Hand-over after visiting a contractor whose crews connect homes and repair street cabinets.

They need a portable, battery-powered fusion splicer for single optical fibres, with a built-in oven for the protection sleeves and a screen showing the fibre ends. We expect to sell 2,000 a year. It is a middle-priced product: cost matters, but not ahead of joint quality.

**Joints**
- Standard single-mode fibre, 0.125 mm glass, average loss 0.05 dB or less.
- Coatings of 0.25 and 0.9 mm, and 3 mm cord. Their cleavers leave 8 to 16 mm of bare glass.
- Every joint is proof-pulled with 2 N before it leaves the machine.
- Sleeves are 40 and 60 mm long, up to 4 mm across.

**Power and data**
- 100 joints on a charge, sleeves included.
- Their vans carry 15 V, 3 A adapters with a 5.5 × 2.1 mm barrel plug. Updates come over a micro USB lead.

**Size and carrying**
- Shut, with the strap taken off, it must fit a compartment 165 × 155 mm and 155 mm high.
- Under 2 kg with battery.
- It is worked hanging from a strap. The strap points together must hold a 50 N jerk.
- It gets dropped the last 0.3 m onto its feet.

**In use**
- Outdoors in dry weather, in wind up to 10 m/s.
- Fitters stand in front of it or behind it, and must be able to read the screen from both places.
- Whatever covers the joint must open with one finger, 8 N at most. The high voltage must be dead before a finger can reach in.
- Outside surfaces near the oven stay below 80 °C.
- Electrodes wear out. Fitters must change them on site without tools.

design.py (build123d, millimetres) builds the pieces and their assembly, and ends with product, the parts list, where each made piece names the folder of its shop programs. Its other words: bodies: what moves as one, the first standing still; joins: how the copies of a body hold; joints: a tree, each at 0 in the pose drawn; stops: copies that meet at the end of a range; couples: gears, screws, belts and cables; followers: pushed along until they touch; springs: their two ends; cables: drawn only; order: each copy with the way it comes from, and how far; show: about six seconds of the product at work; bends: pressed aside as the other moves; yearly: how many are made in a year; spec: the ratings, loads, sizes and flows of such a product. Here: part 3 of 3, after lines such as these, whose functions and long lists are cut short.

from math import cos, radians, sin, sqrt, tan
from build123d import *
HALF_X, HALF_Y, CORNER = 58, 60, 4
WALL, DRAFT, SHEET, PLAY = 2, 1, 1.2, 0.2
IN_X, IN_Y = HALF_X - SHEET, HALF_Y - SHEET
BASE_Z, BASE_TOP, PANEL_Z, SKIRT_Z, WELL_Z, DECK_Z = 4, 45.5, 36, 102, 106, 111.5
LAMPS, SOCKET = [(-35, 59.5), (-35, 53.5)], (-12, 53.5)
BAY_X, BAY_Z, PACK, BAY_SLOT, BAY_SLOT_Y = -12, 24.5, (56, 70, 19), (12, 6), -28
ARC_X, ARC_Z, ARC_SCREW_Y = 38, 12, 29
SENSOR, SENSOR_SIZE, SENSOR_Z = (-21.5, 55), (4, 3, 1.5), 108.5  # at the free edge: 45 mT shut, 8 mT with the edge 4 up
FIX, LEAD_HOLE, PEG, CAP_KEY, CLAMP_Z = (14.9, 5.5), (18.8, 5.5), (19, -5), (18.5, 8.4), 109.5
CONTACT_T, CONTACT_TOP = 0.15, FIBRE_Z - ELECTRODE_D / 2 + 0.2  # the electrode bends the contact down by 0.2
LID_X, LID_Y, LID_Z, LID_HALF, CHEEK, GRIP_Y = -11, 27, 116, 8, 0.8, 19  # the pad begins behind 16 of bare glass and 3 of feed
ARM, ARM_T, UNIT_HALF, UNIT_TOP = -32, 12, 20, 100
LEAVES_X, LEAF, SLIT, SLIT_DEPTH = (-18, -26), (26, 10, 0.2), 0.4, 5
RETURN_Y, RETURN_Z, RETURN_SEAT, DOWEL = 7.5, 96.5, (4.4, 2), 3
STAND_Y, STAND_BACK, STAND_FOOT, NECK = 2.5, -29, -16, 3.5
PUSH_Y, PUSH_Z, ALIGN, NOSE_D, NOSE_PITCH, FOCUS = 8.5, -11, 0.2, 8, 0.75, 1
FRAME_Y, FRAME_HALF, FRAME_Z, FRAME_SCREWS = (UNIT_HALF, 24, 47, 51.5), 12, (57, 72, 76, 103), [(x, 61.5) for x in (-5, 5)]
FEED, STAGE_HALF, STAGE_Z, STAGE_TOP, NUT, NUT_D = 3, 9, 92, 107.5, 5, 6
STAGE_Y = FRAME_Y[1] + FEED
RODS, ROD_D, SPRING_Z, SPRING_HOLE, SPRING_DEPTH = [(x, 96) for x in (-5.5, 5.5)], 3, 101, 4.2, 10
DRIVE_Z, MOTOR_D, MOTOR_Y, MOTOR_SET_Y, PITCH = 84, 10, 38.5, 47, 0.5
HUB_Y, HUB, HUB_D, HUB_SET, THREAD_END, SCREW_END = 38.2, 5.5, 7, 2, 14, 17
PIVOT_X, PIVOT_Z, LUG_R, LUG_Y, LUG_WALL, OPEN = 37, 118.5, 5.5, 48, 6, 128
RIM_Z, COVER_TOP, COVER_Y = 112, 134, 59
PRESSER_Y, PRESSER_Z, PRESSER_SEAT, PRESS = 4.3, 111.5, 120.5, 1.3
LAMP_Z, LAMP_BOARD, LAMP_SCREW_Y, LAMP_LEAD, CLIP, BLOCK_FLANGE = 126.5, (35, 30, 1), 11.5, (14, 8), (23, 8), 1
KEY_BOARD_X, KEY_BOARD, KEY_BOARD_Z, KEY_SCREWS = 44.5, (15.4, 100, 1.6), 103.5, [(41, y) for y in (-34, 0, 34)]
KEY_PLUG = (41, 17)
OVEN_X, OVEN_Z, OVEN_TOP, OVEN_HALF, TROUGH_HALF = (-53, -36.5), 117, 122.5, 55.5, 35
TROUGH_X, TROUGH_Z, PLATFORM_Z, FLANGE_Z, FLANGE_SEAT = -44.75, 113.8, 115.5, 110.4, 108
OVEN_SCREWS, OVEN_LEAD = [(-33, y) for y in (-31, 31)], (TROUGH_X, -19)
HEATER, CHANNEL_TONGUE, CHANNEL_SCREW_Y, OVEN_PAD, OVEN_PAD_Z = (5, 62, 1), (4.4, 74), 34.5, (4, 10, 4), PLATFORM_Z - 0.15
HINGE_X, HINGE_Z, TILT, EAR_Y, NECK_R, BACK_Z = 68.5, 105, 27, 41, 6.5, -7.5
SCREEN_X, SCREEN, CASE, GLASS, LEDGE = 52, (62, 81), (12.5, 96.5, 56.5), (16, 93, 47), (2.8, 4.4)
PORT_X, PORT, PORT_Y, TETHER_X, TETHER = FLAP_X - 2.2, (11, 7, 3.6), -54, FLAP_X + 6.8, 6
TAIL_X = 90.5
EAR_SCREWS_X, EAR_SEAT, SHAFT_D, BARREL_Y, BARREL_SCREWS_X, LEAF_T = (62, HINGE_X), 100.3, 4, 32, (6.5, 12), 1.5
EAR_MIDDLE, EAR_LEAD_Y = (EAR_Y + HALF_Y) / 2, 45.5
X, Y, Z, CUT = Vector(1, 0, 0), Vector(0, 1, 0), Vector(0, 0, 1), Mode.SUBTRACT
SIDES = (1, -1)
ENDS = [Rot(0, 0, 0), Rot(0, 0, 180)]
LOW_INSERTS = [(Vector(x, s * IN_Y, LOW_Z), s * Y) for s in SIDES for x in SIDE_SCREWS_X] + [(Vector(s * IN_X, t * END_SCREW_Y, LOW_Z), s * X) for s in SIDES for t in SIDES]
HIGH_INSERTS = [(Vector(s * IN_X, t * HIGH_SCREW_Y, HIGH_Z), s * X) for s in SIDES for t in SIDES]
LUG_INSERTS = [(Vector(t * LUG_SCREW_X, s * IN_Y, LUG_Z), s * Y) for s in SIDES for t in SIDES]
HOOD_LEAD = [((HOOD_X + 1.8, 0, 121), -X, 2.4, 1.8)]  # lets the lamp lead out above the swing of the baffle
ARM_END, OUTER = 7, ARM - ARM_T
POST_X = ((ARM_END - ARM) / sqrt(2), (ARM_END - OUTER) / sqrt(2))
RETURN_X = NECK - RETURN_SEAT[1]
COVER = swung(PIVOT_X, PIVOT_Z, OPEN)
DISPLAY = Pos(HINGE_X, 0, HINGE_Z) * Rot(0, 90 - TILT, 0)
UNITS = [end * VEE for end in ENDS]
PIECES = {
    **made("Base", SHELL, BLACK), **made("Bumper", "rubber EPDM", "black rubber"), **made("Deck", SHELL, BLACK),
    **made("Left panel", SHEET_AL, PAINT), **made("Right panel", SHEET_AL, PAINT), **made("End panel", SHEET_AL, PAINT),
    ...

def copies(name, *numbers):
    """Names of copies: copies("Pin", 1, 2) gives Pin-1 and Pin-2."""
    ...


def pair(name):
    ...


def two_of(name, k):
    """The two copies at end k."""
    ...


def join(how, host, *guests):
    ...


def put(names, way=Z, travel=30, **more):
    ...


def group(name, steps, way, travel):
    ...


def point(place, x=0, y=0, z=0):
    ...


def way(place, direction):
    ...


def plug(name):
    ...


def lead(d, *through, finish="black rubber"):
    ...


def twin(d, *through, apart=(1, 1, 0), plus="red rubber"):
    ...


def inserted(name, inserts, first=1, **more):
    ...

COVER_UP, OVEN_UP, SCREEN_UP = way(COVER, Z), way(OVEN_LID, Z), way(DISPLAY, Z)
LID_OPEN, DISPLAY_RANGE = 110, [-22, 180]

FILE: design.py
bodies = {
    "frame": copies("Base"),
    "cover": ["Wind cover-1", "Cover badge-1", "Baffle-1", "Cable clip-1", "Lamp board-1", "Presser block-1", "Sensor magnet-1", *pair("Lamp screw"), *pair("Presser spring"), *two_of("Cover magnet", 2), *two_of("Inlet seal", 2)],
    "oven lid": ["Oven lid-1", "Oven window-1", *pair("Striker"), *pair("Oven pad")],
    "display": ["Display case-1", "Display back-1", "Touch glass-1", "Screen-1", "Display tag-1", "Data socket-1", *copies("Back screw", 1, 2, 3, 4), *pair("Hinge barrel"), *copies("Barrel screw", 1, 2, 3, 4)],
    "flap": copies("Port flap"),
}

joints = [  # cover, oven lid and holder lids are moved by hand, but magnets hold them shut and they lie open past centre
    {"name": "cover", "type": "hinge", "on": "frame", "moves": "cover", "at": [PIVOT_X, 0, PIVOT_Z], "axis": [0, -1, 0], "range": [0, OPEN], "holds_by": "hand"},
    {"name": "oven", "type": "hinge", "on": "frame", "moves": "oven lid", "at": [OVEN_X[0], 0, OVEN_Z], "axis": [0, 1, 0], "range": [0, 90], "holds_by": "hand"},
    {"name": "display", "type": "hinge", "on": "frame", "moves": "display", "at": [HINGE_X, 0, HINGE_Z], "axis": [0, -1, 0], "range": DISPLAY_RANGE, "after": {"cover": OPEN}, "holds_by": ["Hinge barrel-1", "Hinge shaft-1"]},
    {"name": "flap", "type": "slide", "on": "display", "moves": "flap", "at": point(DISPLAY, TETHER_X, PORT_Y, BACK_Z + 2), "axis": [0, -1, 0], "range": [0, TETHER], "holds_by": ["Port flap-1", "Display case-1"]},
]
stops = [{"joint": "cover", "at": 0, "between": ["Wind cover-1", "Key overlay-1"]}, {"joint": "cover", "at": OPEN, "between": ["Wind cover-1", "Deck-1"]},
         {"joint": "oven", "at": 0, "between": ["Oven lid-1", "Oven body-1"]}, {"joint": "oven", "at": 90, "between": ["Striker-1", "Bar magnet-1"]},
         {"joint": "display", "at": DISPLAY_RANGE[0], "between": ["Display back-1", "Bumper-1"]}, {"joint": "display", "at": DISPLAY_RANGE[1], "between": ["Display case-1", "Deck-1"]},
         *[{"joint": "flap", "at": at_, "between": ["Port flap-1", "Display case-1"]} for at_ in (0, TETHER)]]
joins = [  # set screws, oven pivots and actuators also take thread lock
    *join("glue", "Base-1", ["Bumper-1", "Battery pad-1", "Battery contact-1"]), *join("press", "Base-1", copies("Insert", *range(1, 9)), pair("Door insert")), *join("press", "Deck-1", copies("Insert", *range(9, 17)), pair("Pivot insert"), copies("Unit sleeve", 1, 2, 3, 4)),  # melted in by their knurls
    *join("glue", "Left panel-1", copies("Power label"), pair("Panel lamp")),
    *join("glue", "Deck-1", pair("Cover magnet"), pair("Inlet seal"), ["Key overlay-1", "Cover sensor-1"]),
    *join("glue", "Wind cover-1", two_of("Cover magnet", 2), two_of("Inlet seal", 2), ["Cover badge-1", "Baffle-1", "Cable clip-1", "Sensor magnet-1"]),
    *join("glue", "Oven body-1", pair("Bar magnet")), *join("glue", "Oven lid-1", copies("Oven window"), pair("Striker"), pair("Oven pad")),
    *join("glue", "Display case-1", ["Touch glass-1", "Screen-1", "Display tag-1"]), *join("press", "Alignment base-1", copies("Frame pin", 1, 2, 3, 4), pair("Return pin")),
    *join("linked", "Strap-1", pair("Snap hook")),
]
couples, followers, springs, unit_steps, holder_steps = [], [], [], [], []
cables = [
    *twin(1.6, plug("inlet"), ((SOCKET[0], 12.7 - HALF_Y, SOCKET[1]), -Y), apart=X),
    *twin(1.6, plug("battery"), ((-28, -52, 38), -Z), ((-20, -44, 29.5), Y), ((BAY_X, BAY_SLOT_Y, BAY_Z + WALL), -Z), apart=X),
    *[core for name, (x, z) in zip(("power_lamp", "charge_lamp"), LAMPS) for core in twin(1, plug(name), ((x, 5 - IN_Y, z), -Y), apart=X)],
    *twin(1.4, plug("heater"), ((*OVEN_LEAD, 100), Z), ((*OVEN_LEAD, TROUGH_Z - HEATER[2]), Z), apart=-Y),
    *twin(1.4, plug("arc"), ((34, -17, 40), -Z), ((ARC_X, -17, ARC_Z + 12), -Z), apart=Y),
    lead(2.4, ((ARC_X + 6, 18, ARC_Z + 12), Z), ((48, 24, 60), Z), ((24, 24, 94), Z), ((20, 11, 100.5), -Y), ((*LEAD_HOLE, WELL_Z - WALL), Z), ((*LEAD_HOLE, CONTACT_TOP - CONTACT_T), Z), finish="red rubber"),
    lead(2.4, ((ARC_X + 6, -8, ARC_Z + 12), Z), ((36, -30, 50), -X), ((-24, -26, 60), Z), ((-24, -24, 94), Z), ((-20, -11, 100.5), Y), *[((-LEAD_HOLE[0], -LEAD_HOLE[1], z), Z) for z in (WELL_Z - WALL, CONTACT_TOP - CONTACT_T)], finish="red rubber"),
    *twin(1.4, plug("keys"), ((*KEY_PLUG, KEY_BOARD_Z), Z)),
    *twin(0.6, plug("cover"), ((14, 8, 48), Y), ((-20, 48, 62), Z), ((*SENSOR, SENSOR_Z), Z), apart=X),
    *twin(0.6, plug("lamps"), ((44, 10, 88), Z), ((34, 2, 102.5), -X), ((28.2, 2, DECK_Z - 1), Z), (HOOD_LEAD[0][0], X), ["cover", point(COVER, 36, 2, 120.5), list(way(COVER, (-1, 0, 1.3)))],
          ["cover", point(COVER, *CLIP, COVER_TOP - WALL - 1.8), list(way(COVER, -X))], ["cover", point(COVER, *LAMP_LEAD, LAMP_Z + LAMP_BOARD[2]), list(-COVER_UP)], apart=Y, plus="brown rubber"),
    *twin(1, plug("screen"), ((48, 22, 58), Z), ((53.7, EAR_LEAD_Y, 103), Z), ((HALF_X, EAR_LEAD_Y, 107.3), X), ((HINGE_X - 3, EAR_LEAD_Y, 107.3), X), ((HINGE_X, EAR_Y + 3, HINGE_Z), -Y),
          ["display", point(DISPLAY, 0, BARREL_Y - 6), [0, -1, 0]], ["display", point(DISPLAY, SCREEN_X - SCREEN[0] / 2 - 3.5, 18, 0.5), list(way(DISPLAY, X))]),
    lead(1.6, ["display", point(DISPLAY, PORT_X, PORT_Y + PORT[1], -4.5), [0, 1, 0]], ["display", point(DISPLAY, PORT_X, 16 - CASE[2], LEDGE[0] - 4), list(SCREEN_UP)]),
    *twin(0.5, ["display", point(DISPLAY, TAIL_X, 0, LEDGE[1]), list(-SCREEN_UP)], ["display", point(DISPLAY, TAIL_X - 2, 0, 0), list(way(DISPLAY, -X))], apart=Y, plus="brown rubber"),
]
for k, s, end, unit in zip((1, 2), SIDES, ENDS, UNITS):
    out, push, leaves = s * Y, way(unit, X), two_of("Leaf", k)
    stage, nut, holder, lid, stand, frame, drive = (f"{name}-{k}" for name in ("Stage", "Feed nut", "Holder", "Holder lid", "Stand", "Feed frame", "Lead screw"))
    bodies |= {
        f"stage {k}": [stage, nut, holder, f"Holder screw-{k}", f"Lid pin-{k}", f"Lid magnet-{k}", *two_of("Holder pin", k)],
        f"lid {k}": [lid, f"Lid plate-{k}", f"Lid magnet-{k + 2}", f"Grip pad-{k}", *two_of("Lid cheek", k)],
        f"drive {k}": [drive, f"Hub screw-{k}", f"Motor shaft-{k}"],
        f"stand {k}": [stand, f"V-groove-{k}"], f"tip {k}": [f"Actuator tip-{k}"], f"presser {k}": [f"Presser-{k}"],
    }
    joints += [
        {"name": f"motor {k}", "type": "hinge", "on": "frame", "moves": f"drive {k}", "at": [0, s * HUB_Y, DRIVE_Z], "axis": list(out), "range": [0, 360 * FEED / PITCH]},
        {"name": f"feed {k}", "type": "slide", "on": "frame", "moves": f"stage {k}", "at": [0, s * STAGE_Y, RODS[0][1]], "axis": list(-out), "range": [0, FEED]},
        {"name": f"lid {k}", "type": "hinge", "on": f"stage {k}", "moves": f"lid {k}", "at": [LID_X, s * LID_Y, LID_Z], "axis": [0, -1, 0], "range": [0, LID_OPEN], "holds_by": "hand"},
        {"name": f"push {k}", "type": "slide", "on": "frame", "moves": f"tip {k}", "at": point(unit, ARM, PUSH_Y, PUSH_Z), "axis": list(push), "range": [-ALIGN, ALIGN], "holds_by": [f"Actuator-{k}", f"Actuator tip-{k}"]},
        {"name": f"align {k}", "type": "slide", "on": "frame", "moves": f"stand {k}", "at": point(unit, STAND_BACK, PUSH_Y, PUSH_Z), "axis": list(push), "range": [-ALIGN, ALIGN]},
        {"name": f"presser {k}", "type": "slide", "on": "cover", "moves": f"presser {k}", "at": point(COVER, 0, s * PRESSER_Y, PRESSER_SEAT), "axis": list(COVER_UP), "range": [0, PRESS]},
    ]
    stops += [{"joint": f"feed {k}", "at": at_, "between": [stage, frame]} for at_ in (0, FEED)] + [{"joint": f"lid {k}", "at": LID_OPEN, "between": [lid, holder]}]
    couples += [{"follows": f"feed {k}", "drive": f"motor {k}", "ratio": PITCH / 360, "between": [nut, drive]}]
    followers += [{"joint": f"align {k}", "between": [stand, f"Actuator tip-{k}"], "toward": -1}, {"joint": f"presser {k}", "between": [f"Presser-{k}", f"V-groove-{k}"], "toward": -1}]
    # the return spring presses the stand on the actuator's tip with 1.7 to 4.8 N
    springs += [{"copy": name, "from": ["frame", point(unit, x, PUSH_Y, ARM - SLIT_DEPTH)], "to": [f"stand {k}", point(unit, x, PUSH_Y, STAND_FOOT + SLIT_DEPTH)]} for name, x in zip(leaves, LEAVES_X)]
    springs += [{"copy": f"Return spring-{k}", "from": ["frame", point(end, POST_X[0], RETURN_Y, RETURN_Z)], "to": [f"stand {k}", point(end, RETURN_X, RETURN_Y, RETURN_Z)]},
                {"copy": f"Feed spring-{k}", "from": ["frame", [0, s * FRAME_Y[1], SPRING_Z]], "to": [f"stage {k}", [0, s * (STAGE_Y + SPRING_DEPTH), SPRING_Z]]},
                {"copy": f"Presser spring-{k}", "from": ["cover", point(COVER, 0, s * PRESSER_Y, LAMP_Z)], "to": [f"presser {k}", point(COVER, 0, s * PRESSER_Y, PRESSER_Z + 10)]}]
    joins += [*join("glue", "Alignment base-1", leaves), *join("glue", stand, [f"V-groove-{k}"]), *join("glue", frame, two_of("Guide rod", k), [f"Home sensor-{k}"]),
              *join("glue", stage, [nut]), *join("press", stage, two_of("Holder pin", k)), *join("press", holder, [f"Lid pin-{k}"]), *join("glue", holder, [f"Lid magnet-{k}"]),
              *join("glue", lid, [f"Lid plate-{k}", f"Lid magnet-{k + 2}", f"Grip pad-{k}"], two_of("Lid cheek", k)),
              *join("linked", f"Ring-{k}", [f"Lug-{k}", f"Snap hook-{k}"])]
    cables += [*twin(1.2, plug(f"feed_{k}"), (point(end, 0, MOTOR_Y + 15, DRIVE_Z - MOTOR_D / 2), Z)),
               *twin(1.2, plug(f"push_{k}"), (point(unit, OUTER - 22, PUSH_Y, PUSH_Z), push)),
               *twin(1.2, plug(f"camera_{k}"), (point(unit, OUTER - FOCUS - 14), push)),
               *twin(0.8, plug(f"home_{k}"), (point(end, 17, STAGE_Y + NUT + 4, 68), Z), (point(end, 8, STAGE_Y + NUT, FRAME_Z[2] + 1), -s * X))]
    unit_steps += [  # both V-grooves are bonded last, in line on one setting gauge
        put(leaves, out), *group(f"stand {k}", [{"put": [stand]}, put([f"Return spring-{k}"], s * X)], out, 30), put([f"Return pin-{k}"], s * X), put([f"V-groove-{k}"]),
        put([f"Actuator-{k}", f"Actuator tip-{k}"], -push), put([f"Camera-{k}"], -push, 40), put([f"Camera screw-{k}", *two_of("Frame pin", k)], out),
    ]
    feed_steps = [
        {"put": [frame]}, put([f"Home sensor-{k}"], s * X),
        *group(f"stage {k}", [{"put": [stage]}, put([nut], -out), put(two_of("Holder pin", k)), put([f"Feed spring-{k}"], -out)], -s * X, 30),
        put(two_of("Guide rod", k), out, 40), put([drive], out, 40), put([f"Feed motor-{k}", f"Motor shaft-{k}"], out), put([f"Hub screw-{k}"], s * X), put([f"Motor screw-{k}"], -Z),
    ]
    lid_steps = [{"put": [lid]}, put([f"Lid plate-{k}"]), put([f"Lid magnet-{k + 2}", f"Grip pad-{k}"], -Z), *[put([cheek], t * Y) for cheek, t in zip(two_of("Lid cheek", k), SIDES)]]
    holder_steps += [
        put([f"Well plate-{k}"]), put(two_of("Plate screw", k)),
        *group(f"holder {k}", [{"put": [holder]}, put([f"Lid magnet-{k}"]), *group(f"lid {k}", lid_steps, Z, 15), put([f"Lid pin-{k}"], out)], Z, 25), put([f"Holder screw-{k}"]),
        *[put([f"{name}-{k}" for name in names]) for names in (["Electrode holder"], ["Contact"], ["Contact screw"], ["Electrode", "Electrode button"], ["Electrode cap"], ["Thumb screw"])],
    ]
    unit_steps += [*group(f"feed {k}", feed_steps, out, 40), put(two_of("Frame screw", k), out, 40)]

cover_steps = [
    {"put": ["Wind cover-1"]}, put(["Cover badge-1"], COVER_UP), put(["Baffle-1", "Cable clip-1", "Sensor magnet-1", *two_of("Cover magnet", 2), *two_of("Inlet seal", 2)], -COVER_UP), put(["Lamp board-1"], -COVER_UP),
    *group("pressers", [{"put": ["Presser block-1"]}, put(pair("Presser"), COVER_UP), put(pair("Presser spring"), COVER_UP)], -COVER_UP, 30), put(pair("Lamp screw"), -COVER_UP),
]
oven_lid_steps = [{"put": ["Oven lid-1"]}, put(["Oven window-1"], OVEN_UP), put(pair("Striker") + pair("Oven pad"), -OVEN_UP)]
oven_steps = [{"put": ["Oven body-1"]}, put(["Heater-1", *pair("Bar magnet")]), put(["Heater channel-1"]), put(pair("Channel screw")), *group("oven lid", oven_lid_steps, -X, 30), *[put([name], s * Y) for name, s in zip(pair("Oven pivot"), SIDES)]]
case_steps = [{"put": ["Display case-1"]}, put(["Touch glass-1", "Display tag-1"], SCREEN_UP), put(["Screen-1", "Data socket-1"], -SCREEN_UP), put(["Port flap-1"], -SCREEN_UP)]
display_steps = [  # the screws behind the display are driven with it swung out
    *[put([f"Hinge barrel-{k}", f"Hinge shaft-{k}"], -Z) for k in (1, 2)], put(pair("Hinge cap"), -Z), put(copies("Cap screw", 1, 2, 3, 4), -Z),
    *group("case", case_steps, SCREEN_UP, 25), put(copies("Barrel screw", 1, 2, 3, 4), -SCREEN_UP, 8),
    {"put": ["Display back-1"], "path": [list(SCREEN_UP * -1.5), list(way(DISPLAY, X) * 110)]}, put(copies("Back screw", 1, 2, 3, 4), -SCREEN_UP, 8),
]
deck_steps = [
    {"put": ["Deck-1"]}, *inserted("Insert", HIGH_INSERTS + LUG_INSERTS, 9), *[put([name], s * Y) for name, s in zip(pair("Pivot insert"), SIDES)],
    put(pair("Cover magnet") + pair("Inlet seal") + ["Key overlay-1"]),
    put(["Keymat-1"], -Z), put(["Key board-1"], -Z), put(copies("Key screw", 1, 2, 3), -Z),
    put(["Cover sensor-1"], -Z), put(copies("Unit sleeve", 1, 2, 3, 4)), put(["Lead hood-1"]), put(pair("Hood screw")),
    *group("mechanism", [{"put": ["Alignment base-1"]}, *unit_steps], -Z, 50), put(copies("Unit screw", 1, 2, 3, 4)), *holder_steps,
    *group("oven", oven_steps, Z, 30), put(pair("Oven screw")),
    put(["End panel-1"], -Z), *inserted("Panel screw", HIGH_INSERTS[:2], 9), *display_steps,
    *group("cover", cover_steps, Z, 40), *[put([name], s * Y) for name, s in zip(pair("Pivot screw"), SIDES)],
]
left_steps = [{"put": ["Left panel-1"]}, put(["Power label-1"], -Y), put(["DC socket-1"], -Y), put(["Socket nut-1", *pair("Panel lamp")], Y)]
order = [
    {"put": ["Base-1"]}, *inserted("Insert", LOW_INSERTS), put(pair("Door insert"), -Z), put(["Bumper-1"], -Z, 40),
    put(["Arc module-1"], Z, 50), put(pair("Module screw"), Z, 50), put(["Control board-1"]), put(copies("Board screw", 1, 2, 3, 4)),
    put(["Battery pad-1", "Battery contact-1"], -Z), put(["Battery-1"], -Z), put(["Battery door-1"], -Z), put(pair("Door screw"), -Z),
    # the end panels carry the top, and all leads are plugged in through the open sides
    put(["End panel-2"], -X), *inserted("Panel screw", LOW_INSERTS[6:], 7), *group("top", deck_steps, Z, 110), *inserted("Panel screw", LOW_INSERTS[4:6], 5), *inserted("Panel screw", HIGH_INSERTS[2:], 11),
    *group("left panel", left_steps, -Y, 30), put(["Right panel-1"], Y), *inserted("Panel screw", LOW_INSERTS[:4]), put(["Lug-1"], Y), put(["Lug-2"], -Y), *inserted("Lug screw", LUG_INSERTS),
    put(["Snap hook-1"], Y), put(["Snap hook-2"], -Y), {"put": pair("Ring"), "in_place": "opened"}, {"put": ["Strap-1"], "in_place": "threaded"},
]
TURNS = 360 * FEED / PITCH

product = {
    "name": "Fibre fusion splicer", "yearly": 2000, "pieces": PIECES, "bodies": bodies, "joins": joins, "joints": joints, "stops": stops,
    "bends": [[f"Inlet seal-{k + 2}", f"Inlet seal-{k}"] for k in (1, 2)] + [[name, "Oven body-1"] for name in pair("Oven pad")], "couples": couples, "followers": followers, "springs": springs, "cables": cables, "order": order,
    "show": [{"move": {"lid 1": 100, "lid 2": 100, "display": 15}, "seconds": 0.8}, {"move": {"lid 1": 0, "lid 2": 0}, "seconds": 0.6},
             {"move": {"cover": OPEN}, "seconds": 1}, {"move": {"motor 1": 0.8 * TURNS, "motor 2": 0.8 * TURNS, "push 1": ALIGN / 2, "push 2": -ALIGN / 2}, "seconds": 0.8},
             {"light": True, "seconds": 0.5}, {"move": {"cover": 0}, "seconds": 1},
             {"move": {"motor 1": 0, "motor 2": 0, "push 1": 0, "push 2": 0}, "seconds": 0.8}, {"move": {"oven": 90}, "seconds": 0.8}],
    "spec": {"volts": 15, "watts": 40, "grams": 1700, "hot": {"Heater-1": 200}, "mates": [["DC socket-1", "barrel 5.5 x 2.1"], ["Data socket-1", "micro USB"]],
             "work": [{"drive": f"motor {k}", "by": "motor", "out": f"feed {k}", "travel": FEED, "newtons": 3.7, "rated": 30} for k in (1, 2)],
             "loads": [{"on": f"Lug-{k}", "newtons": 30, "way": [0, 0, 1]} for k in (1, 2)]},
}
